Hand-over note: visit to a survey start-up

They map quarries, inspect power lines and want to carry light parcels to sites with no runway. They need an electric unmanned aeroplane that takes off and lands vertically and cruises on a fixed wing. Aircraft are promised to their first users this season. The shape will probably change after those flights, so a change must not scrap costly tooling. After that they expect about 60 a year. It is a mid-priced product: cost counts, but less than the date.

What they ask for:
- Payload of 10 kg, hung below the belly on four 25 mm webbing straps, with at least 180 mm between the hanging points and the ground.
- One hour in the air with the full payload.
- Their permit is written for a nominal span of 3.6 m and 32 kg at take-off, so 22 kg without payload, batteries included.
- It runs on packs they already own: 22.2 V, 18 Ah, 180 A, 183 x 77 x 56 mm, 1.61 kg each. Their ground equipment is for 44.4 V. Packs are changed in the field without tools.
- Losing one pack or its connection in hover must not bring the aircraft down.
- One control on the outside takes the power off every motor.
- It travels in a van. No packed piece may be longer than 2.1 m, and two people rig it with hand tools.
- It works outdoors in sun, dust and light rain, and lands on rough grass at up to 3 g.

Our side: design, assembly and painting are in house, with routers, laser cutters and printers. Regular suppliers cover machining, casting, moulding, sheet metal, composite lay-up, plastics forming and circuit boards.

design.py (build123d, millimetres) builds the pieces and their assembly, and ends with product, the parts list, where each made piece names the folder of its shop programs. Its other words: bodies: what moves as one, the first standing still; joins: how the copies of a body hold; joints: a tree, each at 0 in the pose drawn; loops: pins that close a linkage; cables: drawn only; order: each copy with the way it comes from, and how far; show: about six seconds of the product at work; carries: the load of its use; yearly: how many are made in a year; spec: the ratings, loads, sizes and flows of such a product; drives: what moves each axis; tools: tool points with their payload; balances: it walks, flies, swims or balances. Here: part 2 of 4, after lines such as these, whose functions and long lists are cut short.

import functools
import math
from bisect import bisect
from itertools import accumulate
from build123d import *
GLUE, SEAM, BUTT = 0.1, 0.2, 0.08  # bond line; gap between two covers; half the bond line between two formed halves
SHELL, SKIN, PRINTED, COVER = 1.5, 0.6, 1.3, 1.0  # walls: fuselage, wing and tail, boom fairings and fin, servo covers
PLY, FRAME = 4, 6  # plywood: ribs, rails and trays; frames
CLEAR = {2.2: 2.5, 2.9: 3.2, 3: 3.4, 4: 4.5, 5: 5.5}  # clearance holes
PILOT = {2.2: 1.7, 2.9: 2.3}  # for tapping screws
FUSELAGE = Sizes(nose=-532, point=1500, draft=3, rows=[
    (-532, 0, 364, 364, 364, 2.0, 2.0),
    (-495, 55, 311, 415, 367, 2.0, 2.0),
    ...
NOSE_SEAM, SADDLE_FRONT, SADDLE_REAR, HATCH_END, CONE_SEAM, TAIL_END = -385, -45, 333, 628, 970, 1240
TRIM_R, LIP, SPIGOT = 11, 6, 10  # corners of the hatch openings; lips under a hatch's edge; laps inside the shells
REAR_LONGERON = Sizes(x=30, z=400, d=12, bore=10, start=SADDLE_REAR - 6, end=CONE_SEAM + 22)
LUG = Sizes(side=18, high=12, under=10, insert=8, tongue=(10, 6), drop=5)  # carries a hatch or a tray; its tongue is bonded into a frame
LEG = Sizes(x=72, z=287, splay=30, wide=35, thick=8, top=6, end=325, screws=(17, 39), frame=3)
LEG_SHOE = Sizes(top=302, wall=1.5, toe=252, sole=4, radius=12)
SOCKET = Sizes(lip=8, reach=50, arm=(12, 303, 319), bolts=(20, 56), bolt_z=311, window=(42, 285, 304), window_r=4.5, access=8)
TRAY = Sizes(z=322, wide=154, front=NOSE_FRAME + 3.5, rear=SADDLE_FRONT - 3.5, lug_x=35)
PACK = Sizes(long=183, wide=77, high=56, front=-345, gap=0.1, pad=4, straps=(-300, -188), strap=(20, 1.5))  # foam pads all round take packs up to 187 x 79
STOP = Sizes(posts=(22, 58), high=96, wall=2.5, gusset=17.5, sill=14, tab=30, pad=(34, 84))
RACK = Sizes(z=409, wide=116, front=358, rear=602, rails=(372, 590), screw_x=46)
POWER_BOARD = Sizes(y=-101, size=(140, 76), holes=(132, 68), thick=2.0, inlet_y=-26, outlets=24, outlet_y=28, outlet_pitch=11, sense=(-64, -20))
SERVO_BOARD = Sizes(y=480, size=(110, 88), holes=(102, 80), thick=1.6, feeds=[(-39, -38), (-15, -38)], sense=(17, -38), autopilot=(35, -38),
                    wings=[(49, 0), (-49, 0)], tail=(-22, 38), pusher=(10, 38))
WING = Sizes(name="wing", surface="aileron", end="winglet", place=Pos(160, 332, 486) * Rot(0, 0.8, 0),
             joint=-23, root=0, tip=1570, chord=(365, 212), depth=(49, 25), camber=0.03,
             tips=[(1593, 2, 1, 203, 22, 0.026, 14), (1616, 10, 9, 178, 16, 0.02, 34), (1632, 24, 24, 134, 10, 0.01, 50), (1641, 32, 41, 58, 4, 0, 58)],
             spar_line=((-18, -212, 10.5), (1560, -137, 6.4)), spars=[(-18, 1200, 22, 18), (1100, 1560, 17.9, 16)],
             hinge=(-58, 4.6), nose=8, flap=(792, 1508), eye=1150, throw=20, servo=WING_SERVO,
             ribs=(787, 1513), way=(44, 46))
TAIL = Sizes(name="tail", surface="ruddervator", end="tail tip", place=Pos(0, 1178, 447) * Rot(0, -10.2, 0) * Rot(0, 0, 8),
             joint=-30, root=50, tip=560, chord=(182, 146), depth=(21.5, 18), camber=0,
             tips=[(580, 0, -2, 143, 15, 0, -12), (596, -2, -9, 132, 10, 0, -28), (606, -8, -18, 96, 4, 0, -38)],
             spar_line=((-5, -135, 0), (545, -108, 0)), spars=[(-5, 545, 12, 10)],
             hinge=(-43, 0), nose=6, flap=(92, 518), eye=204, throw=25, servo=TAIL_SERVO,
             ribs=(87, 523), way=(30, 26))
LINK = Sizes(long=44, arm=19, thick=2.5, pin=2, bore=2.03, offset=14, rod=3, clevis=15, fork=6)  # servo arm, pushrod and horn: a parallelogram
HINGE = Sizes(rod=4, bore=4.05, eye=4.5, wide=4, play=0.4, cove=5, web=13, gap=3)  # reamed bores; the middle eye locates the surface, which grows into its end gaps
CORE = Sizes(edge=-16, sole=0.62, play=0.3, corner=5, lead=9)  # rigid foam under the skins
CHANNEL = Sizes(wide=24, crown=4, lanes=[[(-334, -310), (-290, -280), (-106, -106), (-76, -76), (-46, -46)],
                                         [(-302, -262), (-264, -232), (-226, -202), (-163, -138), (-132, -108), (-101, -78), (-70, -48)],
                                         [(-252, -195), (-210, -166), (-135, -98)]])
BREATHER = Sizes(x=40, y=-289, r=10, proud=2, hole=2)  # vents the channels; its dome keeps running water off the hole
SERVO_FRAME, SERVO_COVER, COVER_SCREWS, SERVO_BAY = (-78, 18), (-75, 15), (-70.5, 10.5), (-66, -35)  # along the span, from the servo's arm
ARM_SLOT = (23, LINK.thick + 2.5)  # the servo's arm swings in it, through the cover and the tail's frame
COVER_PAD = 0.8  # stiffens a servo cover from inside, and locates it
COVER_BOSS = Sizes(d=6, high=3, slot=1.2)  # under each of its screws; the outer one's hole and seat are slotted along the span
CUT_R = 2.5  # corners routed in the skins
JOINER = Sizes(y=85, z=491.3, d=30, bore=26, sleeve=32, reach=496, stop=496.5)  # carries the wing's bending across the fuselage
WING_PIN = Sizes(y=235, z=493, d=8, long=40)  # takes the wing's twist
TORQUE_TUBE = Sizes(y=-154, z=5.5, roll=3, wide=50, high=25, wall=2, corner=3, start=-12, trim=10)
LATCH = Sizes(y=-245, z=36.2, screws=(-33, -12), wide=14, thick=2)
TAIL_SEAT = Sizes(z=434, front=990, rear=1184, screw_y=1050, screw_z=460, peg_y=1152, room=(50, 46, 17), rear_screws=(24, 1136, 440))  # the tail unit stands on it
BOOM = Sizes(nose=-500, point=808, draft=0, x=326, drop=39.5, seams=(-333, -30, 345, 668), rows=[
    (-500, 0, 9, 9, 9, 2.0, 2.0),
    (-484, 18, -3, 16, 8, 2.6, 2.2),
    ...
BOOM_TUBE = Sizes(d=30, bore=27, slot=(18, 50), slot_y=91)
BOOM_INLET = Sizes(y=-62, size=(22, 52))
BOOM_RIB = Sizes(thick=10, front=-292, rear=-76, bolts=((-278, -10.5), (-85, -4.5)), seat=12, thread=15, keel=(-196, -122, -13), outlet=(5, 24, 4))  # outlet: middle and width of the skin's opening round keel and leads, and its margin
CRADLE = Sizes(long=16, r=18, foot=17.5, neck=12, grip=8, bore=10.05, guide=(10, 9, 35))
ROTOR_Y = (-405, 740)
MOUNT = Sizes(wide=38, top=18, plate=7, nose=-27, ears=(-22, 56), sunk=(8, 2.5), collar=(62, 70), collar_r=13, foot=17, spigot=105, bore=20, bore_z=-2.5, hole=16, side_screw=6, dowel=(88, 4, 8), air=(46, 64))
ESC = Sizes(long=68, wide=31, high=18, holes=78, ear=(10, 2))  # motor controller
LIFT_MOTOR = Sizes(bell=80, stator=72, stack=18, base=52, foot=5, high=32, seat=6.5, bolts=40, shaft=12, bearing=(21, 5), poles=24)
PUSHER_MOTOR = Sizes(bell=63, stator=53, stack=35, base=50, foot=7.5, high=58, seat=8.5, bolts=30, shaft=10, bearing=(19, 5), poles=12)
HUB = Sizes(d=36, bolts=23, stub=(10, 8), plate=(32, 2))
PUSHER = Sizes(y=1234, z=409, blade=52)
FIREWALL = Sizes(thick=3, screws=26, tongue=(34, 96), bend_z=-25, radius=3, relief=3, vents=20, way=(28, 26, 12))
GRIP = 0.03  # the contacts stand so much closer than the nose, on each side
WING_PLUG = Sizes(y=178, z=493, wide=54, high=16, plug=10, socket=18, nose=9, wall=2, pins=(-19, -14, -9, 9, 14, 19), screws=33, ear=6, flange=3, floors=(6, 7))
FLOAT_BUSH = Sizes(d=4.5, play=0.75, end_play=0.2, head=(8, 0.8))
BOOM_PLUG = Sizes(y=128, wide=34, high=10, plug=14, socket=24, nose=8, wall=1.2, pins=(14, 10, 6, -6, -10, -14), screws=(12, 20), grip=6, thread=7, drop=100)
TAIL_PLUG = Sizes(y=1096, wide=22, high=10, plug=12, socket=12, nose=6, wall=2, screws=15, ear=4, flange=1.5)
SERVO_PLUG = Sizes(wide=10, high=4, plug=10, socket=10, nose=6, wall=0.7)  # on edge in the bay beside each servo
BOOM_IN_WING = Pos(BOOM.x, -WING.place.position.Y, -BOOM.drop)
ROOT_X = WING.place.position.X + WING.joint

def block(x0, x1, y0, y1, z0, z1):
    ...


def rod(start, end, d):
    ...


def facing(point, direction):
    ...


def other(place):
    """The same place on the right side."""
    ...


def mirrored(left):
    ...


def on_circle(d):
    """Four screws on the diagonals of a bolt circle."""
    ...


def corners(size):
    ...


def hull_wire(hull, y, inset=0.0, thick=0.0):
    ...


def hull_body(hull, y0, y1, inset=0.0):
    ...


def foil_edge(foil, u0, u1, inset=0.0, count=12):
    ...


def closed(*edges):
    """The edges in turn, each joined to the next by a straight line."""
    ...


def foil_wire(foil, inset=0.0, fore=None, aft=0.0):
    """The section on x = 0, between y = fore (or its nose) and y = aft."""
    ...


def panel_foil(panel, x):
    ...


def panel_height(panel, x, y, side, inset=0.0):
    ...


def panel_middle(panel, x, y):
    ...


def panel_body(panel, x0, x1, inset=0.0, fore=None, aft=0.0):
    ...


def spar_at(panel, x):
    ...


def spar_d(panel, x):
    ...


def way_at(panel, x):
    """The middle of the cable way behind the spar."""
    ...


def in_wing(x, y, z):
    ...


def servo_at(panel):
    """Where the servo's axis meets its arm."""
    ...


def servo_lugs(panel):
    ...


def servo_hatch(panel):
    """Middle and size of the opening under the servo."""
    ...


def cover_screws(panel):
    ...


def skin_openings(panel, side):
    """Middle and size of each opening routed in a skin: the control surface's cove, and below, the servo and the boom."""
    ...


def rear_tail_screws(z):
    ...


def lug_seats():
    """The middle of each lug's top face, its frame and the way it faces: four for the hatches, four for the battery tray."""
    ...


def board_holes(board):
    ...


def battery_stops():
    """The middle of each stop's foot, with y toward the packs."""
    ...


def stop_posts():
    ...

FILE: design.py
def make_battery_tray():
    with BuildPart() as tray:
        with BuildSketch():
            with Locations((0, (TRAY.front + TRAY.rear) / 2)):
                RectangleRounded(TRAY.wide, TRAY.rear - TRAY.front, 14)
            with Locations((0, PACK.front + PACK.long / 2)):
                with GridLocations(PACK.wide, 56, 2, 3):
                    RectangleRounded(46, 38, 10, mode=Mode.SUBTRACT)
            with Locations((0, POWER_BOARD.y)):
                RectangleRounded(96, 50, 12, mode=Mode.SUBTRACT)
            with Locations(*[(x, (stop * Pos(Y=-PLY / 2)).position.Y) for stop in battery_stops() for x in stop_posts()]):
                Rectangle(STOP.tab + 2 * GLUE, PLY + 2 * GLUE, mode=Mode.SUBTRACT)
            with Locations(*[(at.X, at.Y) for at, *_ in lug_seats()[4:]]):
                Circle(CLEAR[4] / 2, mode=Mode.SUBTRACT)
            with Locations(*board_holes(POWER_BOARD)):
                Circle(CLEAR[3] / 2, mode=Mode.SUBTRACT)
        extrude(amount=PLY)
    return tray.part


def make_battery_stop():
    """Two gusseted posts take the ends of all four packs, whose leads lift out between them; the foot and two tabs are bonded to the tray."""
    inner, outer = STOP.posts
    with BuildPart() as stop:
        with BuildSketch(Plane.YZ):
            Polygon((0, 0), (0, STOP.high - 6), (-2, STOP.high), (-4, STOP.high), (-STOP.gusset, 0), align=None)
        extrude(amount=outer, both=True)
        add(block(-inner, inner, -STOP.gusset, 0, STOP.sill, STOP.high), mode=Mode.SUBTRACT)
        for x, wide, floor in [(0, 2 * inner, PLY), *((x, outer - inner - 2 * STOP.wall, 0) for x in stop_posts())]:  # the tray's screws stand between the gussets
            add(block(x - wide / 2, x + wide / 2, -STOP.gusset, -STOP.wall, floor, STOP.high - 6), mode=Mode.SUBTRACT)
        with Locations(*[(x, 0, STOP.wall) for x in stop_posts()]):
            Box(STOP.tab, PLY, PLY + STOP.wall, align=(Align.CENTER, Align.MAX, Align.MAX))
    return stop.part


def rack_screws():
    return [(x, y) for y in RACK.rails for x in (-RACK.screw_x, RACK.screw_x)]


def make_avionics_tray():
    with BuildPart() as tray:
        with BuildSketch():
            with Locations((0, (RACK.front + RACK.rear) / 2)):
                RectangleRounded(RACK.wide, RACK.rear - RACK.front, 8)
            with Locations((0, SERVO_BOARD.y)):
                RectangleRounded(84, 64, 12, mode=Mode.SUBTRACT)
            with Locations(*rack_screws()):
                Circle(CLEAR[2.9] / 2, mode=Mode.SUBTRACT)
            with Locations(*board_holes(SERVO_BOARD)):
                Circle(CLEAR[3] / 2, mode=Mode.SUBTRACT)
        extrude(amount=PLY)
    return tray.part


def make_tray_rail():
    tube = REAR_LONGERON
    with BuildPart() as rail:
        with BuildSketch(Plane.XZ):
            Rectangle(2 * RACK.screw_x + 10, 12, align=(Align.CENTER, Align.MAX))
            with Locations((-tube.x, tube.z - RACK.z), (tube.x, tube.z - RACK.z)):
                Circle(tube.d / 2 + 2.5)
                Circle(tube.d / 2 + GLUE, mode=Mode.SUBTRACT)
        extrude(amount=5, both=True)
        with GridLocations(2 * RACK.screw_x, 0, 2, 1):
            Hole(PILOT[2.9] / 2)
    return rail.part


def on_leg(along, out=0.0):
    """x and z of a point so far down the left leg, and so far outside its middle."""
    s, c = math.sin(math.radians(LEG.splay)), math.cos(math.radians(LEG.splay))
    return LEG.x + along * s + out * c, LEG.z - along * c + out * s


def leg_screw(along, out):
    x, z = on_leg(along, out)
    return Plane((x, 0, z), (0, 1, 0), (math.cos(math.radians(LEG.splay)), 0, math.sin(math.radians(LEG.splay)))).location


def make_leg():
    with BuildPart() as leg:
        with BuildSketch():
            with Locations(((LEG.top + LEG.end) / 2, 0)):
                RectangleRounded(LEG.end - LEG.top, LEG.wide, 2)
            with Locations(*[(along, 0) for along in LEG.screws]):
                Circle(CLEAR[5] / 2, mode=Mode.SUBTRACT)
        extrude(amount=LEG.thick / 2, both=True)
    return leg.part


def make_leg_shoe():
    """The leg's toe. The leg's end bears on the floor of its pocket."""
    s, out = LEG_SHOE, LEG.thick / 2 + GLUE + LEG_SHOE.wall
    down_to = lambda z, side: on_leg((on_leg(0, side)[1] - z) / math.cos(math.radians(LEG.splay)), side)
    instep = down_to(s.sole, out)
    with BuildPart() as shoe:
        with BuildSketch(Plane.XZ) as profile:
            Polygon(on_leg(s.top, -out), down_to(0, -out), (s.toe, 0), (s.toe, s.sole), instep, on_leg(s.top, out), align=None)
            fillet([v for v in profile.vertices() if math.dist((v.X, v.Y), instep) < 0.001], s.radius)
            fillet(profile.vertices().group_by(Axis.X)[-1], 1.5)
        extrude(amount=LEG.wide / 2 + GLUE + s.wall, both=True)
        with Locations(leg_screw(LEG.end, 0) * Pos(Y=LEG.wide / 2)):
            Box(LEG.wide + 2 * GLUE, LEG.wide, LEG.thick + 2 * GLUE, mode=Mode.SUBTRACT)
    return shoe.part


def socket_outline():
    inner, outer, (end, low, high) = -LEG.thick / 2, LEG.thick / 2 + SOCKET.lip, SOCKET.arm
    up_to = lambda z, out: on_leg((on_leg(0, out)[1] - z) / math.cos(math.radians(LEG.splay)), out)
    return [(end, low), up_to(low, inner), on_leg(LEG.top - 4.5, inner), on_leg(LEG.top - 4.5, -inner), on_leg(SOCKET.reach, -inner), on_leg(SOCKET.reach, outer), up_to(high, outer), (end, high)]


def make_leg_socket():
    outline = socket_outline()
    with BuildPart() as socket:
        with BuildSketch(Plane.XZ) as profile:
            Polygon(*outline, align=None)
            at = lambda *ks: [v for v in profile.vertices() if any(math.dist((v.X, v.Y), outline[k]) < 0.001 for k in ks)]
            fillet(at(1), 7)
            fillet(at(3), 4.2)
            fillet(at(0, 5, 6, 7), 3)
            with Locations(*[(x, SOCKET.bolt_z) for x in SOCKET.bolts]):
                Circle(CLEAR[5] / 2, mode=Mode.SUBTRACT)
        extrude(amount=LEG.wide / 2, both=True)
        with Locations(*[leg_screw(along, (LEG.thick + SOCKET.lip) / 2) for along in LEG.screws]):
            Cylinder(CLEAR[5] / 2, SOCKET.lip + 1, mode=Mode.SUBTRACT)
    return socket.part


def tongue_top():
    return FIREWALL.bend_z - FIREWALL.radius


def pusher_esc_y():
    return -FIREWALL.tongue[1] + ESC.holes / 2 + 6


def make_firewall():
    """Carries the pusher motor on y = 0, and its controller on a tongue bent forward."""
    t, (wide, long), r, z = FIREWALL.thick, FIREWALL.tongue, FIREWALL.radius, FIREWALL.bend_z
    station = PUSHER.y - t / 2
    outline = Face(Plane.XZ.to_local_coords(Pos(0, -station, -PUSHER.z) * hull_wire(FUSELAGE, station, SHELL + 0.4, t)))
    with BuildPart() as wall:
        with BuildSketch(Plane.XZ):
            add(outline)
            with Locations((0, z)):
                Rectangle(wide + FIREWALL.relief, 30, align=(Align.CENTER, Align.MAX), mode=Mode.SUBTRACT)
            with Locations(*[(s * (wide + FIREWALL.relief) / 2, z - 12) for s in (1, -1)]):
                SlotOverall(32, FIREWALL.relief, rotation=90, mode=Mode.SUBTRACT)
            Circle(7, mode=Mode.SUBTRACT)
            with Locations(*on_circle(PUSHER_MOTOR.bolts)):
                Circle(CLEAR[4] / 2, mode=Mode.SUBTRACT)
            with Locations(*corners((2 * FIREWALL.screws,) * 2)):
                Circle(CLEAR[3] / 2, mode=Mode.SUBTRACT)
            with Locations((0, FIREWALL.vents + 4)):
                SlotOverall(24, 12, mode=Mode.SUBTRACT)
            with GridLocations(2 * FIREWALL.way[0], 0, 2, 1):
                SlotOverall(*FIREWALL.way[1:], rotation=90, mode=Mode.SUBTRACT)
        extrude(amount=t)
        with BuildSketch(Plane.YZ):
            with BuildLine():
                RadiusArc((0, z), (-t - r, z - r - t), t + r)
                Polyline((-t - r, z - r - t), (-long, z - r - t), (-long, z - r), (-t - r, z - r))
                RadiusArc((-t - r, z - r), (-t, z), -r)
                Line((-t, z), (0, z))
            make_face()
        extrude(amount=wide / 2, both=True)
        with Locations((0, pusher_esc_y(), tongue_top())):
            with GridLocations(0, ESC.holes, 1, 2):
                Cylinder(3 / 2, 2 * t + 1, mode=Mode.SUBTRACT)  # M3
    return wall.part


def bare_board(board):
    with BuildPart() as laminate:
        with BuildSketch():
            RectangleRounded(*board.size, 3)
            with Locations(*corners(board.holes)):
                Circle(3.2 / 2, mode=Mode.SUBTRACT)
        extrude(amount=board.thick)
    return laminate.part


def outlet_xs():
    """The sockets for the controllers' leads, the pusher's in the middle."""
    return [k * POWER_BOARD.outlets for k in range(-2, 3)]


def make_power_board():
    return bare_board(POWER_BOARD)


def make_servo_board():
    return bare_board(SERVO_BOARD)


# ---------------------------------------------------------------- wing and tail panels

def breather_centre():
    b = BREATHER
    return Vector(b.x, b.y, panel_height(WING, b.x, b.y, -1) + b.r - b.proud)


@functools.cache
def skin(panel, side):
    """The upper (1) or lower (-1) skin of a left panel, parted on the chord."""
    def section(x):
        foil = panel_foil(panel, x)
        return Pos(X=x) * closed(foil_edge(foil, 0, side), foil_edge(foil, side, 0, SKIN))

    with BuildPart() as sheet:
        add(Solid.make_loft([section(panel.root), section(panel.tip)], ruled=True))
        with BuildSketch():
            for middle, size in skin_openings(panel, side):
                with Locations(middle):
                    RectangleRounded(*size, CUT_R)
        extrude(amount=50, both=True, mode=Mode.SUBTRACT)
        if panel is WING and side < 0:
            add(Pos(breather_centre()) * Solid.make_sphere(BREATHER.r) - panel_body(WING, 0, 2 * BREATHER.x, SKIN / 2, aft=CORE.edge))
            with Locations(breather_centre()):
                Sphere(BREATHER.r - SKIN, mode=Mode.SUBTRACT)
                Hole(BREATHER.hole / 2, 2 * BREATHER.r)
    return sheet.part


def web_y(panel):
    """The front face of the web that closes the cove."""
    return panel.hinge[0] - HINGE.web - PLY


def rib(panel, k):
    x = panel.ribs[k]
    foil, spar, way = panel_foil(panel, x + PLY / 2), spar_at(panel, x), way_at(panel, x)
    outline = Face(Plane.YZ.to_local_coords(foil_wire(foil, SKIN + GLUE, aft=CORE.edge)))
    with BuildPart() as plate:
        with BuildSketch(Plane.YZ):
            add(outline)
            with Locations((spar.Y, spar.Z)):
                Circle(spar_d(panel, x) / 2 + 2 * GLUE, mode=Mode.SUBTRACT)
            with Locations((way.Y, way.Z)):
                SlotOverall(panel.way[1], round(0.4 * foil[1]), mode=Mode.SUBTRACT)
            with Locations((-0.87 * foil[0], panel_middle(panel, x, -0.87 * foil[0]))):
                Circle(round(0.4 * foil[1]) / 2, mode=Mode.SUBTRACT)
            with Locations(panel.hinge):
                Circle(HINGE.rod / 2 + GLUE, mode=Mode.SUBTRACT)
        extrude(amount=PLY / 2, both=True)
    return plate.part


def core_ends(panel, k):
    """x of a core's two ends, and y of its rear edge."""
    inner, outer = panel.ribs
    bays = [(inner + PLY / 2, outer - PLY / 2, web_y(panel) - GLUE)]
    if panel is WING:
        bays = [(WING.root + SPIGOT, BOOM.x - BOOM_RIB.thick / 2, CORE.edge), (BOOM.x + BOOM_RIB.thick / 2, inner - PLY / 2, CORE.edge), *bays]
    x0, x1, aft = bays[k]
    return x0 + GLUE, x1 - GLUE, aft


def core_sole(panel, k):
    """A core's underside is planed flat from its rear edge to a share of the chord; the glue fills the few tenths."""
    x0, x1, aft = core_ends(panel, k)
    spots = [(x0, aft), *((x, -CORE.sole * panel_foil(panel, x)[0]) for x in (x0, x1))]
    a, b, c = (Vector(x, y, panel_height(panel, x, y, -1, SKIN + 1.5 * GLUE)) for x, y in spots)
    up = (b - a).cross(c - a)
    return Plane(a, x_dir=Vector(0, 1, 0).cross(up), z_dir=up)


def lead_way(panel):
    """The servo's lead, from the torque tube's mouth or the first rib to the servo frame."""
    at, s, tube = servo_at(panel), panel.servo, TORQUE_TUBE
    face = Vector(at.X + SERVO_FRAME[0], at.Y + s.shaft - s.long / 2, at.Z)
    if panel is WING:
        return [Vector(BOOM.x + 20, tube.y - 14, tube.z - 5), way_at(panel, panel.ribs[0]), face]
    return [Vector(panel.ribs[0], face.Y, face.Z), face]


def torque_tube_at(x):
    """Its section lies square to the inner core's sole."""
    return Plane((x, TORQUE_TUBE.y, TORQUE_TUBE.z), (0, 1, 0), (1, 0, 0)).location * Rot(0, 0, TORQUE_TUBE.roll)


def torque_tube_long():
    return BOOM.x + BOOM_RIB.thick / 2 - TORQUE_TUBE.start


def core_grooves(panel, k):
    """Both ends and the width of each round groove, open below, that a core has for tubes and leads, and to lighten it."""
    (x0, x1, _), frame_x = core_ends(panel, k), servo_at(panel).X + sum(SERVO_FRAME) / 2
    steps = [0, frame_x, panel.tip] if len(panel.spars) > 1 else [0, panel.tip]
    grooves = [(spar_at(panel, a), spar_at(panel, b), d + CORE.play) for a, b, (*_, d, _) in zip(steps, steps[1:], panel.spars)]
    if panel is TAIL:
        grooves.append((*lead_way(panel), CORE.lead))
    else:
        under_crown = lambda x, y: Vector(x, y, panel_height(WING, x, y, 1, SKIN + GLUE) - CHANNEL.crown - CHANNEL.wide / 2)
        grooves += [(*map(under_crown, (x0, x1), lane), CHANNEL.wide) for lane in CHANNEL.lanes[k]]
        grooves.append((*(in_wing(WING.place.position.X + x, JOINER.y, JOINER.z) for x in (0, BOOM.x)), JOINER.sleeve + CORE.play))
    at = lambda a, b, x: a + (b - a) * ((x - a.X) / (b.X - a.X))
    return [(at(a, b, max(a.X, x0) - 6), at(a, b, min(b.X, x1) + 6), d) for a, b, d in grooves if min(b.X, x1) - max(a.X, x0) > 10]


def core_pockets(panel, k):
    """The pockets in a core's underside: the point that each is centred on, its size, and its floor above that point."""
    if panel is not WING:
        return []
    tube = TORQUE_TUBE
    cradles = [(Vector(BOOM.x, y, z), (24, 24), 2) for y, z in BOOM_RIB.bolts]
    return [[*cradles, (Vector(BOOM.x / 2, tube.y, tube.z), (BOOM.x + 2 * CORE.corner, tube.wide + CORE.play), tube.high / 2 + CORE.play)],
            [*cradles, (in_wing(JOINER.stop, JOINER.y, JOINER.z), (24, JOINER.sleeve + 1), JOINER.sleeve / 2 + CORE.play),
             (Vector(BOOM.x + 6, tube.y, tube.z), (24, tube.wide), tube.high / 2)],  # the leads turn down to the boom
            [(spar_at(WING, WING.spars[0][1] - 25), (64, 27), WING.spars[0][2] / 2 + CORE.play)]][k]


def servo_notch(panel):
    """Middle and size of the notch for the servo frame."""
    x0, x1 = (servo_at(panel).X + dx for dx in SERVO_FRAME)
    front = spar_at(panel, x0).Y - spar_d(panel, x0) / 2 - 4 - CORE.corner
    return Vector((x0 + x1) / 2, front / 2, 0), (x1 - x0 + 2 * GLUE, -front)


@functools.cache
def core(panel, k):
    """Bonded to both skins, so that they can't buckle, and round the spar. Its walls stand square to its sole."""
    (x0, x1, aft), sole = core_ends(panel, k), core_sole(panel, k)
    with BuildPart() as foam:
        add(panel_body(panel, x0, x1, SKIN + GLUE, aft=aft))
        split(bisect_by=sole, keep=Keep.TOP)
        split(bisect_by=Plane(sole.origin - sole.y_dir * GLUE, z_dir=sole.y_dir), keep=Keep.BOTTOM)
        for a, b, d in core_grooves(panel, k):
            side, up, down = sole.y_dir * d / 2, sole.z_dir * d / 2, sole.z_dir * -40
            arch = closed(Edge.make_three_point_arc(a - side, a + up, a + side), Edge.make_line(a + side + down, a - side + down))
            add(Solid.extrude(Face(arch), b - a), mode=Mode.SUBTRACT)
        for middle, size, floor in [*core_pockets(panel, k), (*servo_notch(panel), 50)]:
            with BuildSketch(Plane(middle, sole.x_dir, sole.z_dir).offset(floor)):
                RectangleRounded(*size, CORE.corner)
            extrude(amount=-80, mode=Mode.SUBTRACT)
    return foam.part


def web_ends(panel):
    arm = servo_at(panel).X
    return (panel.flap[0] - HINGE.gap + GLUE, arm + SERVO_FRAME[0] - GLUE), (arm + SERVO_FRAME[1] + GLUE, panel.flap[1] + HINGE.gap - GLUE)


def web(panel, k):
    x0, x1 = web_ends(panel)[k]
    with BuildPart() as strip:
        with BuildSketch(Plane.XZ):
            Polygon(*[(x, panel_height(panel, x, web_y(panel) + PLY, side, SKIN + GLUE)) for x, side in ((x0, -1), (x1, -1), (x1, 1), (x0, 1))], align=None)
        extrude(amount=PLY / 2, both=True)
    return strip.part


def cover_holes(panel, d):
    """A round hole at a servo cover's inner screw, and a slot at its outer one."""
    inner, outer = cover_screws(panel)
    with BuildPart(mode=Mode.PRIVATE) as holes:
        with BuildSketch(Plane(inner)):
            Circle(d / 2)
        with BuildSketch(Plane(outer)):
            SlotCenterToCenter(COVER_BOSS.slot, d)
        extrude(amount=COVER_BOSS.high)
    return holes.part


@functools.cache
def servo_frame(panel):
    """A wide rib on the spar that holds the servo, its socket, its cover and the middle hinge. The servo's lead and plug lie in a bay that is open below."""
    s, at, (hinge_y, hinge_z) = panel.servo, servo_at(panel), panel.hinge
    x0, x1 = (at.X + dx for dx in SERVO_FRAME)
    case_y, (wall, bay_end), plug = at.Y + s.shaft - s.long / 2, (at.X + dx for dx in SERVO_BAY), SERVO_PLUG
    start = web_ends(panel)[0][0] if panel is TAIL else x0  # in the tail it closes the cove as far as the first rib
    round_lead = lambda near, far, wide, high: block(near, far, case_y - wide / 2, case_y + wide / 2, at.Z - high / 2, at.Z + high / 2)
    with BuildPart() as frame:
        add(panel_body(panel, start, x1, SKIN + GLUE, spar_at(panel, x0).Y - spar_d(panel, x0) / 2 - 4, web_y(panel) + PLY))
        add(block(start - 1, x0, -panel.chord[0], web_y(panel), -30, 30), mode=Mode.SUBTRACT)
        with BuildSketch(Plane.YZ.offset(panel.eye)):
            with Locations((hinge_y - HINGE.web / 2 - 1, hinge_z)):
                SlotCenterToCenter(HINGE.web + 2, 2 * HINGE.eye)
            with Locations(panel.hinge):
                Circle(HINGE.bore / 2, mode=Mode.SUBTRACT)
        extrude(amount=HINGE.wide / 2, both=True)
        add(rod(spar_at(panel, x0 - 5), spar_at(panel, x1 + 5), spar_d(panel, x0) + 2 * GLUE), mode=Mode.SUBTRACT)
        add(round_lead(wall, at.X + 5, s.long + 0.6, 60), mode=Mode.SUBTRACT)
        if panel is TAIL:  # at full throw the arm swings out behind the smaller servo's case
            with BuildSketch(Plane(at)):
                SlotOverall(*ARM_SLOT, rotation=90)
            extrude(amount=-LINK.arm, mode=Mode.SUBTRACT)
        add(round_lead(wall, bay_end, s.long + 2 * s.lug - 2, 60), mode=Mode.SUBTRACT)  # room for two fingers at the plug
        add(round_lead(wall - plug.socket, wall, plug.high + 2 * GLUE, plug.wide + 2 * GLUE), mode=Mode.SUBTRACT)  # the socket bears on this pocket's floor
        add(round_lead(x0 - 1, wall, plug.high - 1, plug.wide - 4), mode=Mode.SUBTRACT)
        for x, y in servo_lugs(panel):
            add(block(x - 5.3, x + 5.3, y - s.lug / 2 - 0.3, y + s.lug / 2 + 0.3, -30, at.Z + 0.75), mode=Mode.SUBTRACT)
            add(rod((x, y, at.Z), (x, y, 30), PILOT[2.2]), mode=Mode.SUBTRACT)
        add(cover_holes(panel, COVER_BOSS.d + 2 * SEAM), mode=Mode.SUBTRACT)
        add([rod(screw, screw + (0, 0, 11.5), PILOT[2.2]) for screw in cover_screws(panel)], mode=Mode.SUBTRACT)
    return frame.part


@functools.cache
def servo_cover(panel):
    (x, y), (wide, long) = servo_hatch(panel)
    at, half = servo_at(panel), panel.servo.long / 2 - SEAM
    pad = block(at.X + SERVO_BAY[0] + 0.5, at.X - 5, y - half, y + half, -30, 30)
    with BuildPart() as cover:
        with BuildSketch():
            with Locations((x, y)):
                RectangleRounded(wide - 3 * SEAM, long - 3 * SEAM, CUT_R)
            with Locations((at.X, at.Y)):
                SlotOverall(*ARM_SLOT, rotation=90, mode=Mode.SUBTRACT)
        extrude(amount=-30)
        add(panel_body(panel, x - wide, x + wide, SKIN - COVER), mode=Mode.INTERSECT)
        add(panel_body(panel, x - wide, x + wide, SKIN, aft=-20) - pad, mode=Mode.SUBTRACT)
        add(panel_body(panel, x - wide, x + wide, SKIN + COVER_PAD, aft=-20), mode=Mode.SUBTRACT)
        add([rod(screw, screw + (0, 0, COVER_BOSS.high), COVER_BOSS.d) for screw in cover_screws(panel)])
        add(cover_holes(panel, CLEAR[2.2]), mode=Mode.SUBTRACT)
    return cover.part


def surface_body(panel, x0, x1, inset=0.0):
    """A length of control surface: a round nose on the hinge, and two flats to the trailing edge."""
    (y, z), r = panel.hinge, panel.nose - inset
    sides = []
    for side in (1, -1):
        slope = math.atan2(side * z + panel.nose - SKIN, -y)
        start, run = Vector(x0, y + r * math.sin(slope), z + side * r * math.cos(slope)), Vector(0, math.cos(slope), -side * math.sin(slope))
        sides.append((start, start + run * ((-8 * inset - start.Y) / run.Y)))
    (a, b), (d, c) = sides
    nose = Edge.make_three_point_arc(d, (x0, y - r, z), a)
    return Solid.extrude(Face(Wire([nose, Edge.make_line(a, b), Edge.make_line(b, c), Edge.make_line(c, d)])), (x1 - x0, 0, 0))


@functools.cache
def control_surface(panel, outer):
    """The inner part has the horn, and a tongue that is bonded into the outer part."""
    (y, z), arm = panel.hinge, servo_at(panel).X
    x0, x1 = (panel.eye, panel.flap[1]) if outer else (panel.flap[0], panel.eye)
    slot = HINGE.wide / 2 + HINGE.play
    with BuildPart() as surface:
        add(surface_body(panel, x0, x1))
        add(surface_body(panel, x0, x1 if outer else arm - 4, 0.9), mode=Mode.SUBTRACT)
        for start, end in [(x0, x0 + 10), (x1 - 8, x1)] if outer else [(x0, x0 + 8)]:
            add(rod((start, y, z), (end, y, z), 2 * panel.nose - 0.8))  # bearings on the hinge rod
        if not outer:
            add(surface_body(panel, x1 - 1, x1 + 12, 0.9 + GLUE) & block(x0, x1 + 20, y + panel.nose + 1, 0, -20, 20))
            with BuildSketch(Plane.YZ.offset(arm)):
                Polygon((y - 2.6, z - LINK.arm), (y + 2.6, z - LINK.arm), (y + 18, z - 2), (y, z - 2), align=None)
                with Locations((y, z - LINK.arm)):
                    Circle(3)
                    Circle(LINK.bore / 2, mode=Mode.SUBTRACT)
            extrude(amount=LINK.thick / 2, both=True)
        add(block(panel.eye - slot, panel.eye + slot, y - 20, y + HINGE.eye + 1.5, -30, 30), mode=Mode.SUBTRACT)
        add(rod((x0 - 1, y, z), (x1 + 1, y, z), HINGE.bore), mode=Mode.SUBTRACT)
    return surface.part


@functools.cache
def panel_tip(panel):
    start = panel.tip + SEAM
    rows = [(Pos(X=start), panel_foil(panel, start)), *((Pos(x, y, z) * Rot(0, -roll, 0), foil) for x, y, z, *foil, roll in panel.tips)]
    rooms = [(Pos(X=panel.tip - SPIGOT - 1), rows[0][1]), *rows[1:len(rows) - 2]]
    with BuildPart() as tip:
        add(Solid.make_loft([place * foil_wire(foil) for place, foil in rows]))
        add(Solid.extrude(Face(Pos(X=start + 1) * foil_wire(rows[0][1], SKIN + GLUE, aft=CORE.edge)), (-SPIGOT, 0, 0)))
        add(Solid.make_loft([place * foil_wire(foil, 2.6, -0.92 * foil[0], -0.24 * foil[0]) for place, foil in rooms], ruled=True), mode=Mode.SUBTRACT)
    return tip.part


@functools.cache
def make_left_wing_root():
    """Ends the panel at the field joint, and leads the torque tube's twist into the joiner's sleeve and the pin. It holds the plug and the latch."""
    across = lambda size, d, x1: rod(in_wing(ROOT_X - 5, size.y, size.z), in_wing(x1, size.y, size.z), d)
    latch, plug, tube, pocket = Vector(LATCH.screws[1], LATCH.y, LATCH.z), WING_PLUG, TORQUE_TUBE, WING.joint + 5
    with BuildPart() as root:
        add(panel_body(WING, WING.joint, WING.root - SEAM))
        add(panel_body(WING, WING.root - 2, WING.root + SPIGOT, SKIN + GLUE, aft=CORE.edge))
        for fore, aft in ((-352, -268), (-87, -36)):
            add(panel_body(WING, pocket, WING.root + SPIGOT + 1, 2.6, fore, aft), mode=Mode.SUBTRACT)
        add(block(WING.joint, WING.root - 3, latch.Y - 8, latch.Y + 8, latch.Z - 6, latch.Z))
        add(across(JOINER, JOINER.sleeve + 2 * GLUE, ROOT_X + 50), mode=Mode.SUBTRACT)
        add(across(WING_PIN, WING_PIN.d + 2 * GLUE, ROOT_X + WING_PIN.long / 2), mode=Mode.SUBTRACT)
        add(rod(spar_at(WING, pocket - GLUE), spar_at(WING, 30), spar_d(WING, 0) + 2 * GLUE), mode=Mode.SUBTRACT)
        add(rod(latch - (0, 0, LUG.insert + 2), latch, 5), mode=Mode.SUBTRACT)
        with BuildSketch(Plane(torque_tube_at(tube.start))):
            RectangleRounded(tube.wide + 2 * GLUE, tube.high + 2 * GLUE, tube.corner + GLUE)
        extrude(amount=SPIGOT - tube.start, mode=Mode.SUBTRACT)
        with Locations(WING.place.inverse() * Pos(ROOT_X, plug.y, plug.z)):
            Box(2 * (plug.plug + 2), plug.wide + 2 * SEAM, plug.high + 2 * SEAM, mode=Mode.SUBTRACT)
            Box(2 * plug.floors[0], 2 * (plug.screws + plug.ear + SEAM), plug.high + 2 * SEAM, mode=Mode.SUBTRACT)
            with GridLocations(0, 2 * plug.screws, 1, 2):
                Cylinder(PILOT[2.9] / 2, 30, rotation=(0, 90, 0), mode=Mode.SUBTRACT)
    return root.part


def make_right_wing_root():
    return mirrored(make_left_wing_root())


def make_joiner_stop():
    with BuildPart() as disc:
        with BuildSketch():
            Circle(JOINER.d / 2 - GLUE / 2)
            Circle(4, mode=Mode.SUBTRACT)
        extrude(amount=PLY)
    return disc.part


def make_wing_latch():
    pitch = LATCH.screws[1] - LATCH.screws[0]
    with BuildPart() as strap:
        with BuildSketch():
            SlotCenterToCenter(pitch, LATCH.wide)
            with GridLocations(pitch, 0, 2, 1):
                Circle(CLEAR[4] / 2, mode=Mode.SUBTRACT)
        extrude(amount=LATCH.thick)
    return strap.part


def boom_rib_holes():
    """y, z and diameter of the seats of sleeve and spar."""
    sleeve, spar = in_wing(WING.place.position.X + BOOM.x, JOINER.y, JOINER.z), spar_at(WING, BOOM.x)
    return [(sleeve.Y, sleeve.Z, 32.4), (spar.Y, spar.Z, 22.7)]


def keel_screws():
    """Where the screws of the boom's socket enter the rib."""
    return [Vector(0, BOOM_PLUG.y - WING.place.position.Y + along, BOOM_RIB.keel[2]) for along in BOOM_PLUG.screws]


def make_boom_rib():
    """Joins joiner, spar, torque tube, boom and both skins. Its keel stands through the lower skin, inside the pylon."""
    tube, (fore, aft, keel) = TORQUE_TUBE, BOOM_RIB.keel
    r, foil = BOOM_RIB, panel_foil(WING, BOOM.x + BOOM_RIB.thick / 2)
    (front_y, front), (rear_y, rear) = r.bolts
    top, bottom = (Plane.YZ.to_local_coords(foil_edge(foil, *(side * math.sqrt(1 + y / foil[0]) for y in ends), SKIN + GLUE, 6))
                   for side, ends in ((1, (r.front, r.rear)), (-1, (front_y + r.seat + 4, rear_y - r.seat - 4))))
    with BuildPart() as plate:
        with BuildSketch(Plane.YZ):
            with BuildLine():
                add([top, bottom])
                Polyline(top @ 0, ((top @ 0).X, front), (front_y + r.seat, front), bottom @ 0)
                Polyline(top @ 1, ((top @ 1).X, rear), (rear_y - r.seat, rear), bottom @ 1)
            make_face()
            with Locations((fore, keel)):
                RectangleRounded(aft - fore, -keel, 1, align=(Align.MIN, Align.MIN))
            for y, z, d in boom_rib_holes():
                with Locations((y, z)):
                    Circle(d / 2, mode=Mode.SUBTRACT)
            with Locations((tube.y, tube.z)):
                RectangleRounded(tube.wide + CORE.play, tube.high + CORE.play, tube.corner, rotation=tube.roll, mode=Mode.SUBTRACT)
        extrude(amount=r.thick / 2, both=True)
        add([rod((0, y, z), (0, y, z + r.thread), 5) for y, z in r.bolts], mode=Mode.SUBTRACT)  # M5
        add([rod(at, at + (0, 0, BOOM_PLUG.thread), 3) for at in keel_screws()], mode=Mode.SUBTRACT)  # M3
    return plate.part


def make_tail_centre():
    """Joins the two tail panels, and closes the tail cone over its seat."""
    seat, sides = TAIL_SEAT, lambda body: [TAIL.place * body, (TAIL.place * body).mirror(Plane.YZ)]
    edge = TAIL.root - SEAM
    section, middle = Pos(X=edge) * foil_wire(panel_foil(TAIL, edge)), Pos(TAIL.place.position) * foil_wire((184, 22, 0))
    with BuildPart() as centre:
        add(Solid.make_loft([other(TAIL.place) * Pos(X=-2 * edge) * section, middle, TAIL.place * section], ruled=True))
        add(hull_body(FUSELAGE, CONE_SEAM, TAIL_END) & block(-60, 60, seat.front + SEAM, seat.rear - SEAM, seat.z, 470))
        add(sides(panel_body(TAIL, TAIL.root - 2, TAIL.root + SPIGOT, SKIN + GLUE, aft=CORE.edge)))
        add(rod((0, seat.screw_y, seat.z + 5), (0, seat.screw_y, seat.screw_z), 13))
        for x0, fore, aft in ((0, -168, -143), (4, -121, -44)):
            add(sides(panel_body(TAIL, x0, TAIL.root + SPIGOT + 1, 2.5, fore, aft)), mode=Mode.SUBTRACT)
        with Locations((0, TAIL_PLUG.y, seat.z)):  # room for the plug and the slack of its leads
            Box(*seat.room, align=(Align.CENTER, Align.CENTER, Align.MIN), mode=Mode.SUBTRACT)
        add(sides(rod(spar_at(TAIL, TAIL.spars[0][0] - GLUE), spar_at(TAIL, 70), spar_d(TAIL, 0) + 2 * GLUE)), mode=Mode.SUBTRACT)
        add(rod((0, seat.screw_y, seat.z), (0, seat.screw_y, seat.screw_z), CLEAR[5]), mode=Mode.SUBTRACT)
        for foot, head in zip(rear_tail_screws(seat.z), rear_tail_screws(seat.rear_screws[2])):
            add(rod(foot + (0, 0, 2), foot + (0, 0, 20), 12))
            add([rod(foot, head, CLEAR[4]), rod(head, head + (0, 0, 30), 8.6)], mode=Mode.SUBTRACT)
        add(rod((0, seat.peg_y, seat.z), (0, seat.peg_y, seat.z + 10), WING_PIN.d + 0.3), mode=Mode.SUBTRACT)
    return centre.part


def make_left_wing_upper_skin():
    return skin(WING, 1)


def make_right_wing_upper_skin():
    return mirrored(skin(WING, 1))


def make_left_wing_lower_skin():
    return skin(WING, -1)


def make_right_wing_lower_skin():
    return mirrored(skin(WING, -1))


def make_left_wing_servo_frame():
    return servo_frame(WING)


def make_right_wing_servo_frame():
    return mirrored(servo_frame(WING))


def make_left_wing_servo_cover():
    return servo_cover(WING)


def make_right_wing_servo_cover():
    return mirrored(servo_cover(WING))


def make_left_inner_aileron():
    return control_surface(WING, False)


def make_right_inner_aileron():
    return mirrored(control_surface(WING, False))


def make_left_outer_aileron():
    return control_surface(WING, True)


def make_right_outer_aileron():
    return mirrored(control_surface(WING, True))


def make_left_winglet():
    return panel_tip(WING)


def make_right_winglet():
    return mirrored(panel_tip(WING))


def make_wing_rib_1():
    return rib(WING, 0)


def make_wing_rib_2():
    return rib(WING, 1)


def make_left_inner_wing_core():
    return core(WING, 0)


def make_right_inner_wing_core():
    return mirrored(core(WING, 0))


def make_left_middle_wing_core():
    return core(WING, 1)


def make_right_middle_wing_core():
    return mirrored(core(WING, 1))


def make_left_outer_wing_core():
    return core(WING, 2)


def make_right_outer_wing_core():
    return mirrored(core(WING, 2))


def make_wing_inner_web():
    return web(WING, 0)


def make_wing_outer_web():
    return web(WING, 1)


def make_left_tail_upper_skin():
    return skin(TAIL, 1)


def make_right_tail_upper_skin():
    return mirrored(skin(TAIL, 1))


def make_left_tail_lower_skin():
    return skin(TAIL, -1)


def make_right_tail_lower_skin():
    return mirrored(skin(TAIL, -1))


def make_left_tail_servo_frame():
    return servo_frame(TAIL)


def make_right_tail_servo_frame():
    return mirrored(servo_frame(TAIL))

def make_left_tail_servo_cover():
    return servo_cover(TAIL)


def make_right_tail_servo_cover():
    return mirrored(servo_cover(TAIL))


def make_left_inner_ruddervator():
    return control_surface(TAIL, False)


def make_right_inner_ruddervator():
    return mirrored(control_surface(TAIL, False))


def make_left_outer_ruddervator():
    return control_surface(TAIL, True)


def make_right_outer_ruddervator():
    return mirrored(control_surface(TAIL, True))


def make_left_tail_tip():
    return panel_tip(TAIL)


def make_right_tail_tip():
    return mirrored(panel_tip(TAIL))


def make_tail_rib_1():
    return rib(TAIL, 0)


def make_tail_rib_2():
    return rib(TAIL, 1)


def make_left_tail_core():
    return core(TAIL, 0)


def make_right_tail_core():
    return mirrored(core(TAIL, 0))


def make_tail_outer_web():
    return web(TAIL, 1)


# ---------------------------------------------------------------- booms

def rotor_frames():
    """Each lift motor's axis on the tube's, with y toward the boom's middle."""
    return [Pos(0, y, 0) * Rot(0, 0, turn) for y, turn in zip(ROTOR_Y, (0, 180))]


def dowel_ys():
    """The dowels that set each motor upright and keep its mount in the tube"""
    return [(place * Pos(Y=MOUNT.dowel[0])).position.Y for place in rotor_frames()]


def pod_screws():
    """Where the three screws meet the mount's collar, and how thick the pod is under each head."""
    m, y = MOUNT, sum(MOUNT.collar) / 2
    return [(facing((0, y, -m.foot), (0, 0, -1)), 3.5), *((facing((s * m.wide / 2, y, m.side_screw), (s, 0, 0)), 2.5) for s in (1, -1))]


def pod(k):
    """The end of a boom. It slides over the motor mount, and is screwed to its collar."""
    place, m = rotor_frames()[k], MOUNT
    outer, inner = ((BOOM.nose + 0.2, BOOM.seams[0]), (BOOM.nose + 8, BOOM.seams[0] + 2)) if k == 0 else ((BOOM.seams[3], BOOM.point - 0.2), (BOOM.seams[3] - 2, BOOM.point - 8))
    with BuildPart() as shell:
        add(hull_body(BOOM, *outer))
        add(hull_body(BOOM, *inner, PRINTED), mode=Mode.SUBTRACT)
        for n, (seat, thick) in enumerate(pod_screws()):
            boss = place * seat * rod((0, 0, 0), (0, 0, 12 if n else thick), 10)
            add(boss & hull_body(BOOM, *inner, PRINTED / 2) if n else boss)
            add([place * seat * rod((0, 0, z), (0, 0, 15), d) for z, d in ((0, CLEAR[3]), (thick, 6.2))], mode=Mode.SUBTRACT)
        with BuildSketch(Plane(place).offset(m.top - m.plate - 2)):
            with Locations((0, m.nose + 84)):
                SlotOverall(200, m.wide + 0.6, rotation=90)
            with Locations((0, 22)):  # the rotor's wash goes down past plate and controller
                RectangleRounded(*m.air, 3)
        extrude(amount=12, mode=Mode.SUBTRACT)
        with BuildSketch(Plane(place)):  # cooling slots under the controller
            with Locations((-7, 15), (7, 15)):
                SlotOverall(44, 5, rotation=90)
        extrude(amount=-25, mode=Mode.SUBTRACT)
    return shell.part


def make_front_pod():
    return pod(0)


def make_rear_pod():
    return pod(1)


def fairing(k, room_less=None):
    """A length of the boom's skin, with a wall at each end that is bonded on the tube."""
    y0, y1 = BOOM.seams[k] + SEAM, BOOM.seams[k + 1] - SEAM
    room = hull_body(BOOM, y0 + 4, y1 - 4, PRINTED)
    with BuildPart() as shell:
        add(hull_body(BOOM, y0, y1))
        add(room - room_less if room_less else room, mode=Mode.SUBTRACT)
        add(rod((0, y0 - 1, 0), (0, y1 + 1, 0), BOOM_TUBE.d + 2 * GLUE), mode=Mode.SUBTRACT)
        for y in dowel_ys():
            add(rod((0, y, 0), (0, y, 30), MOUNT.dowel[1] + 0.6), mode=Mode.SUBTRACT)
    return shell.part


def make_front_fairing():
    with BuildPart() as shell:
        add(fairing(0))
        with BuildSketch(Plane.XY.offset(BOOM_TUBE.d / 2 + 4)):
            with Locations((0, BOOM_INLET.y)):
                RectangleRounded(*BOOM_INLET.size, 6)
        extrude(amount=40, mode=Mode.SUBTRACT)
        add(rod((0, BOOM.seams[1] - 8, -25), (0, BOOM.seams[1] - 8, -16), 3), mode=Mode.SUBTRACT)  # drain
    return shell.part


def make_rear_fairing():
    return fairing(2)


def boom_bolts():
    """y of each bolt on the boom, and how far above the tube's axis its cradle meets the wing's rib."""
    return [(y + WING.place.position.Y, z + BOOM.drop) for y, z in BOOM_RIB.bolts]


@functools.cache
def make_left_pylon():
    def under_wing(x):
        edge = foil_edge(panel_foil(WING, x), 0, -1, -0.5)
        return Pos(X=x) * closed(edge, Edge.make_line(edge @ 1 + Vector(0, 0, 40), edge @ 0 + Vector(0, 0, 40)))

    (front, _), (rear, _) = boom_bolts()
    with BuildPart() as pylon:
        add(fairing(1, block(-40, 40, -8, 400, 22, 80)))
        add(BOOM_IN_WING.inverse() * Solid.make_loft([under_wing(BOOM.x + dx) for dx in (-40, 40)], ruled=True), mode=Mode.SUBTRACT)
        with BuildSketch(Plane.XY.offset(16)):  # the cradles, the plug and the leads come in from above
            with Locations((0, (front + rear) / 2)):
                RectangleRounded(2 * CRADLE.r + 1, rear - front + 50, 8)
        extrude(amount=40, mode=Mode.SUBTRACT)
        add([rod((0, y, -25), (0, y, -10), CRADLE.bore + 0.5) for y in (front, rear)], mode=Mode.SUBTRACT)
    return pylon.part


def make_right_pylon():
    return mirrored(make_left_pylon())


def cradle(high):
    """Bonded on the tube, and clocked by a guide through both. The bolt's head passes up the guide, clear of the leads, and bears under the solid neck."""
    r, half = CRADLE.r, CRADLE.neck / 2
    turn = math.atan2(high, half) - math.acos(r / math.hypot(half, high))
    x, z, foot = r * math.cos(turn), r * math.sin(turn), math.sqrt(r ** 2 - CRADLE.foot ** 2)
    with BuildPart() as ring:
        with BuildSketch(Plane.XZ):
            with BuildLine():
                Polyline((-x, z), (-half, high), (half, high), (x, z))
                RadiusArc((x, z), (foot, -CRADLE.foot), r)
                Line((foot, -CRADLE.foot), (-foot, -CRADLE.foot))
                RadiusArc((-foot, -CRADLE.foot), (-x, z), r)
            make_face()
            Circle(BOOM_TUBE.d / 2 + GLUE, mode=Mode.SUBTRACT)
        extrude(amount=CRADLE.long / 2, both=True)
        with Locations((0, 0, high)):
            Hole(CLEAR[5] / 2)
        add(rod((0, 0, -r), (0, 0, high - CRADLE.grip), CRADLE.bore), mode=Mode.SUBTRACT)
    return ring.part


def make_front_cradle():
    return cradle(boom_bolts()[0][1])


def make_rear_cradle():
    return cradle(boom_bolts()[1][1])


def make_motor_mount():
    """A plate with the motor on top and the controller's heat sink flat below, on paste; its spigot is bonded and dowelled in the boom's tube."""
    m, under = MOUNT, MOUNT.top - MOUNT.plate
    with BuildPart() as mount:
        with BuildSketch(Plane.XY.offset(under)) as plan:
            with Locations((0, m.nose)):
                Rectangle(m.wide, m.collar[1] - m.nose, align=(Align.CENTER, Align.MIN))
            fillet(plan.vertices().group_by(Axis.Y)[0], 8)
            Circle(m.hole / 2, mode=Mode.SUBTRACT)
            with Locations(*on_circle(LIFT_MOTOR.bolts)):
                Circle(CLEAR[4] / 2, mode=Mode.SUBTRACT)
        extrude(amount=m.plate)
        add([rod((x, y, under), (x, y, under + m.sunk[1]), m.sunk[0]) for x, y in on_circle(LIFT_MOTOR.bolts)], mode=Mode.SUBTRACT)
        with BuildSketch(Plane.XZ.offset(-m.collar[1])) as collar:
            with Locations((0, -m.foot)):
                Rectangle(m.wide, under + m.foot, align=(Align.CENTER, Align.MIN))
            fillet(collar.vertices().group_by(Axis.Y)[0], m.collar_r)
        extrude(amount=m.collar[1] - m.collar[0])
        add(rod((0, m.collar[1], 0), (0, m.spigot, 0), BOOM_TUBE.bore - GLUE))
        chamfer(mount.edges().group_by(Axis.Y)[-1], 0.8)
        add(rod((0, m.collar[0] - 1, m.bore_z), (0, m.spigot, m.bore_z), m.bore), mode=Mode.SUBTRACT)
        add([rod((0, y, under), (0, y, m.top), 3) for y in m.ears], mode=Mode.SUBTRACT)  # M3
        add(rod((0, m.dowel[0], 0), (0, m.dowel[0], m.top), m.dowel[1]), mode=Mode.SUBTRACT)
        add([seat * rod((0, 0, 0), (0, 0, -7), 3) for seat, _ in pod_screws()], mode=Mode.SUBTRACT)  # M3
    return mount.part


def make_propeller_plate():
    with BuildPart() as plate:
        with BuildSketch():
            Circle(HUB.plate[0] / 2)
            Circle(HUB.stub[0] / 2, mode=Mode.SUBTRACT)
            with Locations(*on_circle(HUB.bolts)):
                Circle(CLEAR[3] / 2, mode=Mode.SUBTRACT)
        extrude(amount=HUB.plate[1])
    return plate.part


# ---------------------------------------------------------------- bought units

UP, DOWN = (Align.CENTER, Align.CENTER, Align.MIN), (Align.CENTER, Align.CENTER, Align.MAX)


def make_tube(d, bore, long, lead_in=0):
    with BuildPart() as tube:
        with BuildSketch():
            Circle(d / 2)
            if bore:
                Circle(bore / 2, mode=Mode.SUBTRACT)
        extrude(amount=long)
        if lead_in:
            chamfer(tube.edges().filter_by(GeomType.CIRCLE).group_by(SortBy.RADIUS)[-1], lead_in)
    return tube.part


def make_box_tube(wide, high, wall, corner, long):
    with BuildPart() as tube:
        with BuildSketch():
            RectangleRounded(wide, high, corner)
            RectangleRounded(wide - 2 * wall, high - 2 * wall, max(corner - wall, 0.5), mode=Mode.SUBTRACT)
        extrude(amount=long)
    return tube.part


def make_torque_tube():
    t = TORQUE_TUBE
    return make_box_tube(t.wide, t.high, t.wall, t.corner, torque_tube_long())


def make_torque_tube_trim():
    """A rubber lining, 1 thick, in the mouth round which the leads turn."""
    t = TORQUE_TUBE
    return make_box_tube(t.wide - 2 * t.wall, t.high - 2 * t.wall, 1, t.corner - t.wall, t.trim)


def boom_tube_ends():
    return ROTOR_Y[0] + MOUNT.collar[1], ROTOR_Y[1] - MOUNT.collar[1]


def make_boom_tube():
    y0, y1 = boom_tube_ends()
    with BuildPart() as tube:
        with BuildSketch(Plane.XZ.offset(-y1)):
            Circle(BOOM_TUBE.d / 2)
            Circle(BOOM_TUBE.bore / 2, mode=Mode.SUBTRACT)
        extrude(amount=y1 - y0)
        with Locations(*[(0, y, 0) for y, _ in boom_bolts()]):
            Cylinder(CRADLE.bore / 2, 2 * BOOM_TUBE.d, mode=Mode.SUBTRACT)
        with Locations(*[(0, y, 0) for y in dowel_ys()]):
            Cylinder(MOUNT.dowel[1] / 2, BOOM_TUBE.d, align=UP, mode=Mode.SUBTRACT)
        with BuildSketch():
            with Locations((0, BOOM_TUBE.slot_y)):
                SlotOverall(*BOOM_TUBE.slot[::-1], rotation=90)
        extrude(amount=BOOM_TUBE.d, mode=Mode.SUBTRACT)
    return tube.part


def bearing_heights(motor):
    return 1, motor.high - motor.seat - 1 - motor.bearing[1]


def make_motor_base(motor):
    outer, wide = motor.bearing
    top = bearing_heights(motor)[1] + wide
    with BuildPart() as base:
        with BuildSketch():
            Circle(motor.base / 2)
            with PolarLocations(motor.base / 2 + 2, 2):
                Circle(motor.base / 4, mode=Mode.SUBTRACT)
            with Locations(*on_circle(motor.bolts)):
                Circle(4 / 2, mode=Mode.SUBTRACT)
        extrude(amount=motor.foot)
        Cylinder(outer / 2 + 2, top, align=UP)
        Cylinder(outer / 2 - 1, top, align=UP, mode=Mode.SUBTRACT)
        Cylinder(outer / 2, 1 + wide, align=UP, mode=Mode.SUBTRACT)
        with Locations((0, 0, top)):
            Hole(outer / 2, wide)
    return base.part


def make_motor_stator(motor):
    hub = motor.bearing[0] / 2 + 2
    with BuildPart() as stator:
        with BuildSketch(Plane.XY.offset(motor.foot + 1.5)):
            Circle(motor.stator / 2)
            Circle(hub, mode=Mode.SUBTRACT)
            with PolarLocations(motor.stator / 2 - 4, motor.poles):
                Rectangle(12, 1.6, mode=Mode.SUBTRACT)  # between the coils
        extrude(amount=motor.stack)
    return stator.part


def make_motor_bell(motor):
    lid, r, (stub, tall) = motor.high - motor.seat, motor.bell / 2, HUB.stub
    with BuildPart() as bell:
        with BuildSketch(Plane.XZ):
            Polygon((0, 1), (motor.shaft / 2, 1), (motor.shaft / 2, lid), (motor.stator / 2 + 0.4, lid), (motor.stator / 2 + 0.4, motor.foot + 0.5), (r, motor.foot + 0.5), (r, lid),
                    (r - 2, lid + 2), (HUB.d / 2, motor.high - 2), (HUB.d / 2 - 2, motor.high), (stub / 2, motor.high), (stub / 2, motor.high + tall), (0, motor.high + tall), align=None)
        revolve(axis=Axis.Z)
        with BuildSketch(Plane.XY.offset(lid)):
            with PolarLocations((HUB.d + motor.stator) / 4 + 0.5, 6):
                RectangleRounded((motor.stator - HUB.d) / 2 - 3, motor.stator / 4, 2)  # air windows
            with Locations(*on_circle(HUB.bolts)):
                Circle(3 / 2)
        extrude(amount=motor.seat, mode=Mode.SUBTRACT)
    return bell.part


def make_motor_bearing(motor):
    return make_tube(motor.bearing[0], motor.shaft + 0.04, motor.bearing[1])


def make_propeller(prop, hand, thrust=1):
    """Two blades along y. hand 1 turns anticlockwise about z; thrust is its way along z."""
    def section(share, chord):
        r = share * prop.d / 2
        pitch = min(math.degrees(math.atan2(prop.pitch, 2 * math.pi * r)), 2 + 130 * share)
        thick, rise = chord * (0.08 + 0.3 * (1 - share) ** 8), 0.04 * chord * min(4 * share, 1)
        outline = [(-0.6, 0), (-0.15, 0.9), (0.25, 0.95), (0.4, 0), (0.25, -0.95), (-0.15, -0.9)]
        c, s, points = math.cos(math.radians(pitch)), math.sin(math.radians(pitch)), []
        for f, side in outline + outline[:1]:
            u, v = f * chord, side * thick / 2 + abs(side) * rise
            points.append(Vector(-hand * (u * c - v * s), r, prop.hub / 2 + thrust * (u * s + v * c)))
        return Wire([Edge.make_spline(points, parameters=list(range(len(points))))])

    blade = Solid.make_loft([section(*row) for row in prop.chords])
    with BuildPart() as propeller:
        Cylinder(HUB.d / 2, prop.hub, align=UP)
        with PolarLocations(0, 2):
            add(blade)
        with Locations((0, 0, prop.hub)):
            Hole(HUB.stub[0] / 2 + 0.03)
            with Locations(*on_circle(HUB.bolts)):
                Hole(3.2 / 2)
    return propeller.part


def make_motor_controller():
    """Its heat sink's face and its two ears lie on z = 0."""
    with BuildPart() as esc:
        Box(ESC.wide, ESC.long - 1, ESC.high, align=UP)
        fillet(esc.edges().filter_by(Axis.Y), 2)
        with BuildSketch():
            SlotCenterToCenter(ESC.holes, ESC.ear[0], rotation=90)
            with GridLocations(0, ESC.holes, 1, 2):
                Circle(CLEAR[3] / 2, mode=Mode.SUBTRACT)
        extrude(amount=ESC.ear[1])
    return esc.part


def make_servo_case(s):
    """A flat wing servo; the output's axis is x, the arm turns on x = 0."""
    middle = (-3 - s.high / 2, s.shaft - s.long / 2)
    with BuildPart() as case:
        with Locations(middle):
            Box(s.high, s.long, s.thick)
        fillet(case.edges().filter_by(Axis.X), 1.5)
        with BuildSketch():
            with Locations(middle):
                RectangleRounded(10, s.long + 2 * s.lug, 2)
                with GridLocations(0, s.long + s.lug, 1, 2):
                    Circle(CLEAR[2.2] / 2, mode=Mode.SUBTRACT)
        extrude(amount=0.75, both=True)
        add(rod((-11, 0, 0), (0, 0, 0), 5.1), mode=Mode.SUBTRACT)
    return case.part


def make_servo_arm():
    with BuildPart() as arm:
        with BuildSketch(Plane.YZ):
            Circle(4.5)
            Polygon((-4, 0), (-2.5, -LINK.arm), (2.5, -LINK.arm), (4, 0), align=None)
            with Locations((0, -LINK.arm)):
                Circle(3)
                Circle(LINK.bore / 2, mode=Mode.SUBTRACT)
        extrude(amount=LINK.thick / 2, both=True)
        add([rod((-10.9, 0, 0), (0, 0, 0), 5), rod((-2.9, 0, 0), (0, 0, 0), 8), rod((0, 0, 0), (2.8, 0, 0), 4.6)])  # splined shaft, hub, screw
    return arm.part


def make_clevis():
    """Its pin lies along x, its rod along y."""
    with BuildPart() as fork:
        with BuildSketch(Plane.YZ):
            with Locations((LINK.clevis / 2 - 1.5, 0)):
                RectangleRounded(LINK.clevis + 3, 5.5, 2)
            Circle(LINK.bore / 2, mode=Mode.SUBTRACT)
        extrude(amount=LINK.fork / 2, both=True)
        Box(LINK.thick + 0.4, 14, 8, mode=Mode.SUBTRACT)
        add(rod((0, 9, 0), (0, LINK.clevis, 0), LINK.rod + GLUE), mode=Mode.SUBTRACT)
    return fork.part


def make_clevis_pin():
    """Its head lies under z = 0; the groove takes an E-clip DIN 6799 1.5."""
    r, groove = LINK.pin / 2, LINK.fork + 0.05
    with BuildPart() as pin:
        with BuildSketch(Plane.XZ):
            Polygon((0, -0.8), (1.75, -0.8), (1.75, 0), (r, 0), (r, groove), (0.75, groove), (0.75, groove + 0.45), (r, groove + 0.45),
                    (r, groove + 1.1), (r - 0.2, groove + 1.3), (0, groove + 1.3), align=None)
        revolve(axis=Axis.Z)
    return pin.part


def make_clevis_clip():
    with BuildPart() as clip:
        with BuildSketch():
            Circle(2)
            Circle(0.75, mode=Mode.SUBTRACT)
            Rectangle(3, 1.28, align=(Align.MIN, Align.CENTER), mode=Mode.SUBTRACT)
        extrude(amount=0.4)
    return clip.part


def make_edge_trim(long, wide, high):
    """A rubber lining, 1 thick, for a slot that leads pass."""
    with BuildPart() as trim:
        with BuildSketch():
            SlotOverall(long, wide, rotation=90)
            SlotOverall(long - 2, wide - 2, rotation=90, mode=Mode.SUBTRACT)
        extrude(amount=high)
    return trim.part


def make_box_unit(wide, long, high, edge=2):
    with BuildPart() as unit:
        Box(wide, long, high, align=UP)
        fillet(unit.edges().filter_by(Axis.Z), edge)
    return unit.part


def make_battery():
    with BuildPart() as pack:
        Box(PACK.wide, PACK.long, PACK.high, align=UP)
        fillet(pack.edges(), 4)
    return pack.part


def make_battery_strap():
    wide, high, (band, thick) = 2 * PACK.wide + 2 * PACK.gap, 2 * PACK.high + PLY, PACK.strap
    with BuildPart() as strap:
        with BuildSketch(Plane.XZ):
            with Locations((0, high / 2)):
                RectangleRounded(wide + 2 * thick, high + 2 * thick, thick + 1)
                Rectangle(wide, high, mode=Mode.SUBTRACT)
        extrude(amount=band / 2, both=True)
    return strap.part


def nose_outline(c, less=0.0):
    """A plug's nose, keyed by its slanted ends."""
    with BuildSketch(mode=Mode.PRIVATE) as outline:
        Trapezoid(c.wide - 2 * (c.wall + less), c.high - 2 * (c.wall + less), 80)
    return outline.sketch


def ears(c, hole, z):
    """The flange at both ends of a plug or socket, on a plane so high."""
    with BuildSketch(Plane.XY.offset(z), mode=Mode.PRIVATE) as outline:
        RectangleRounded(2 * (c.screws + c.ear), c.high, 3)
        Rectangle(c.wide, c.high, mode=Mode.SUBTRACT)
        with GridLocations(2 * c.screws, 0, 2, 1):
            Circle(hole / 2, mode=Mode.SUBTRACT)
    return outline.sketch


def make_socket(c):
    """A multi-pole socket whose face lies on z = 0."""
    with BuildPart() as socket:
        Box(c.wide, c.high, c.socket, align=DOWN)
        extrude(nose_outline(c, GRIP), amount=-c.nose, mode=Mode.SUBTRACT)
        chamfer(socket.faces().sort_by(Axis.Z)[-1].inner_wires()[0].edges(), c.wall / 2)
    return socket.part


def make_plug(c):
    with BuildPart() as plug:
        Box(c.wide, c.high, c.plug, align=UP)
        extrude(nose_outline(c), amount=0.5 - c.nose)
        chamfer(plug.edges().group_by(Axis.Z)[0], c.wall / 2)
    return plug.part


def make_wing_socket():
    c = WING_PLUG
    with BuildPart() as socket:
        add(make_socket(c))
        extrude(ears(c, FLOAT_BUSH.d + 2 * FLOAT_BUSH.play, -c.floors[1]), amount=c.flange)
    return socket.part


def make_wing_plug():
    c = WING_PLUG
    with BuildPart() as plug:
        add(make_plug(c))
        extrude(ears(c, CLEAR[2.9], c.floors[0]), amount=-c.flange)
    return plug.part


def float_bush_high():
    return WING_PLUG.flange + FLOAT_BUSH.end_play + FLOAT_BUSH.head[1]
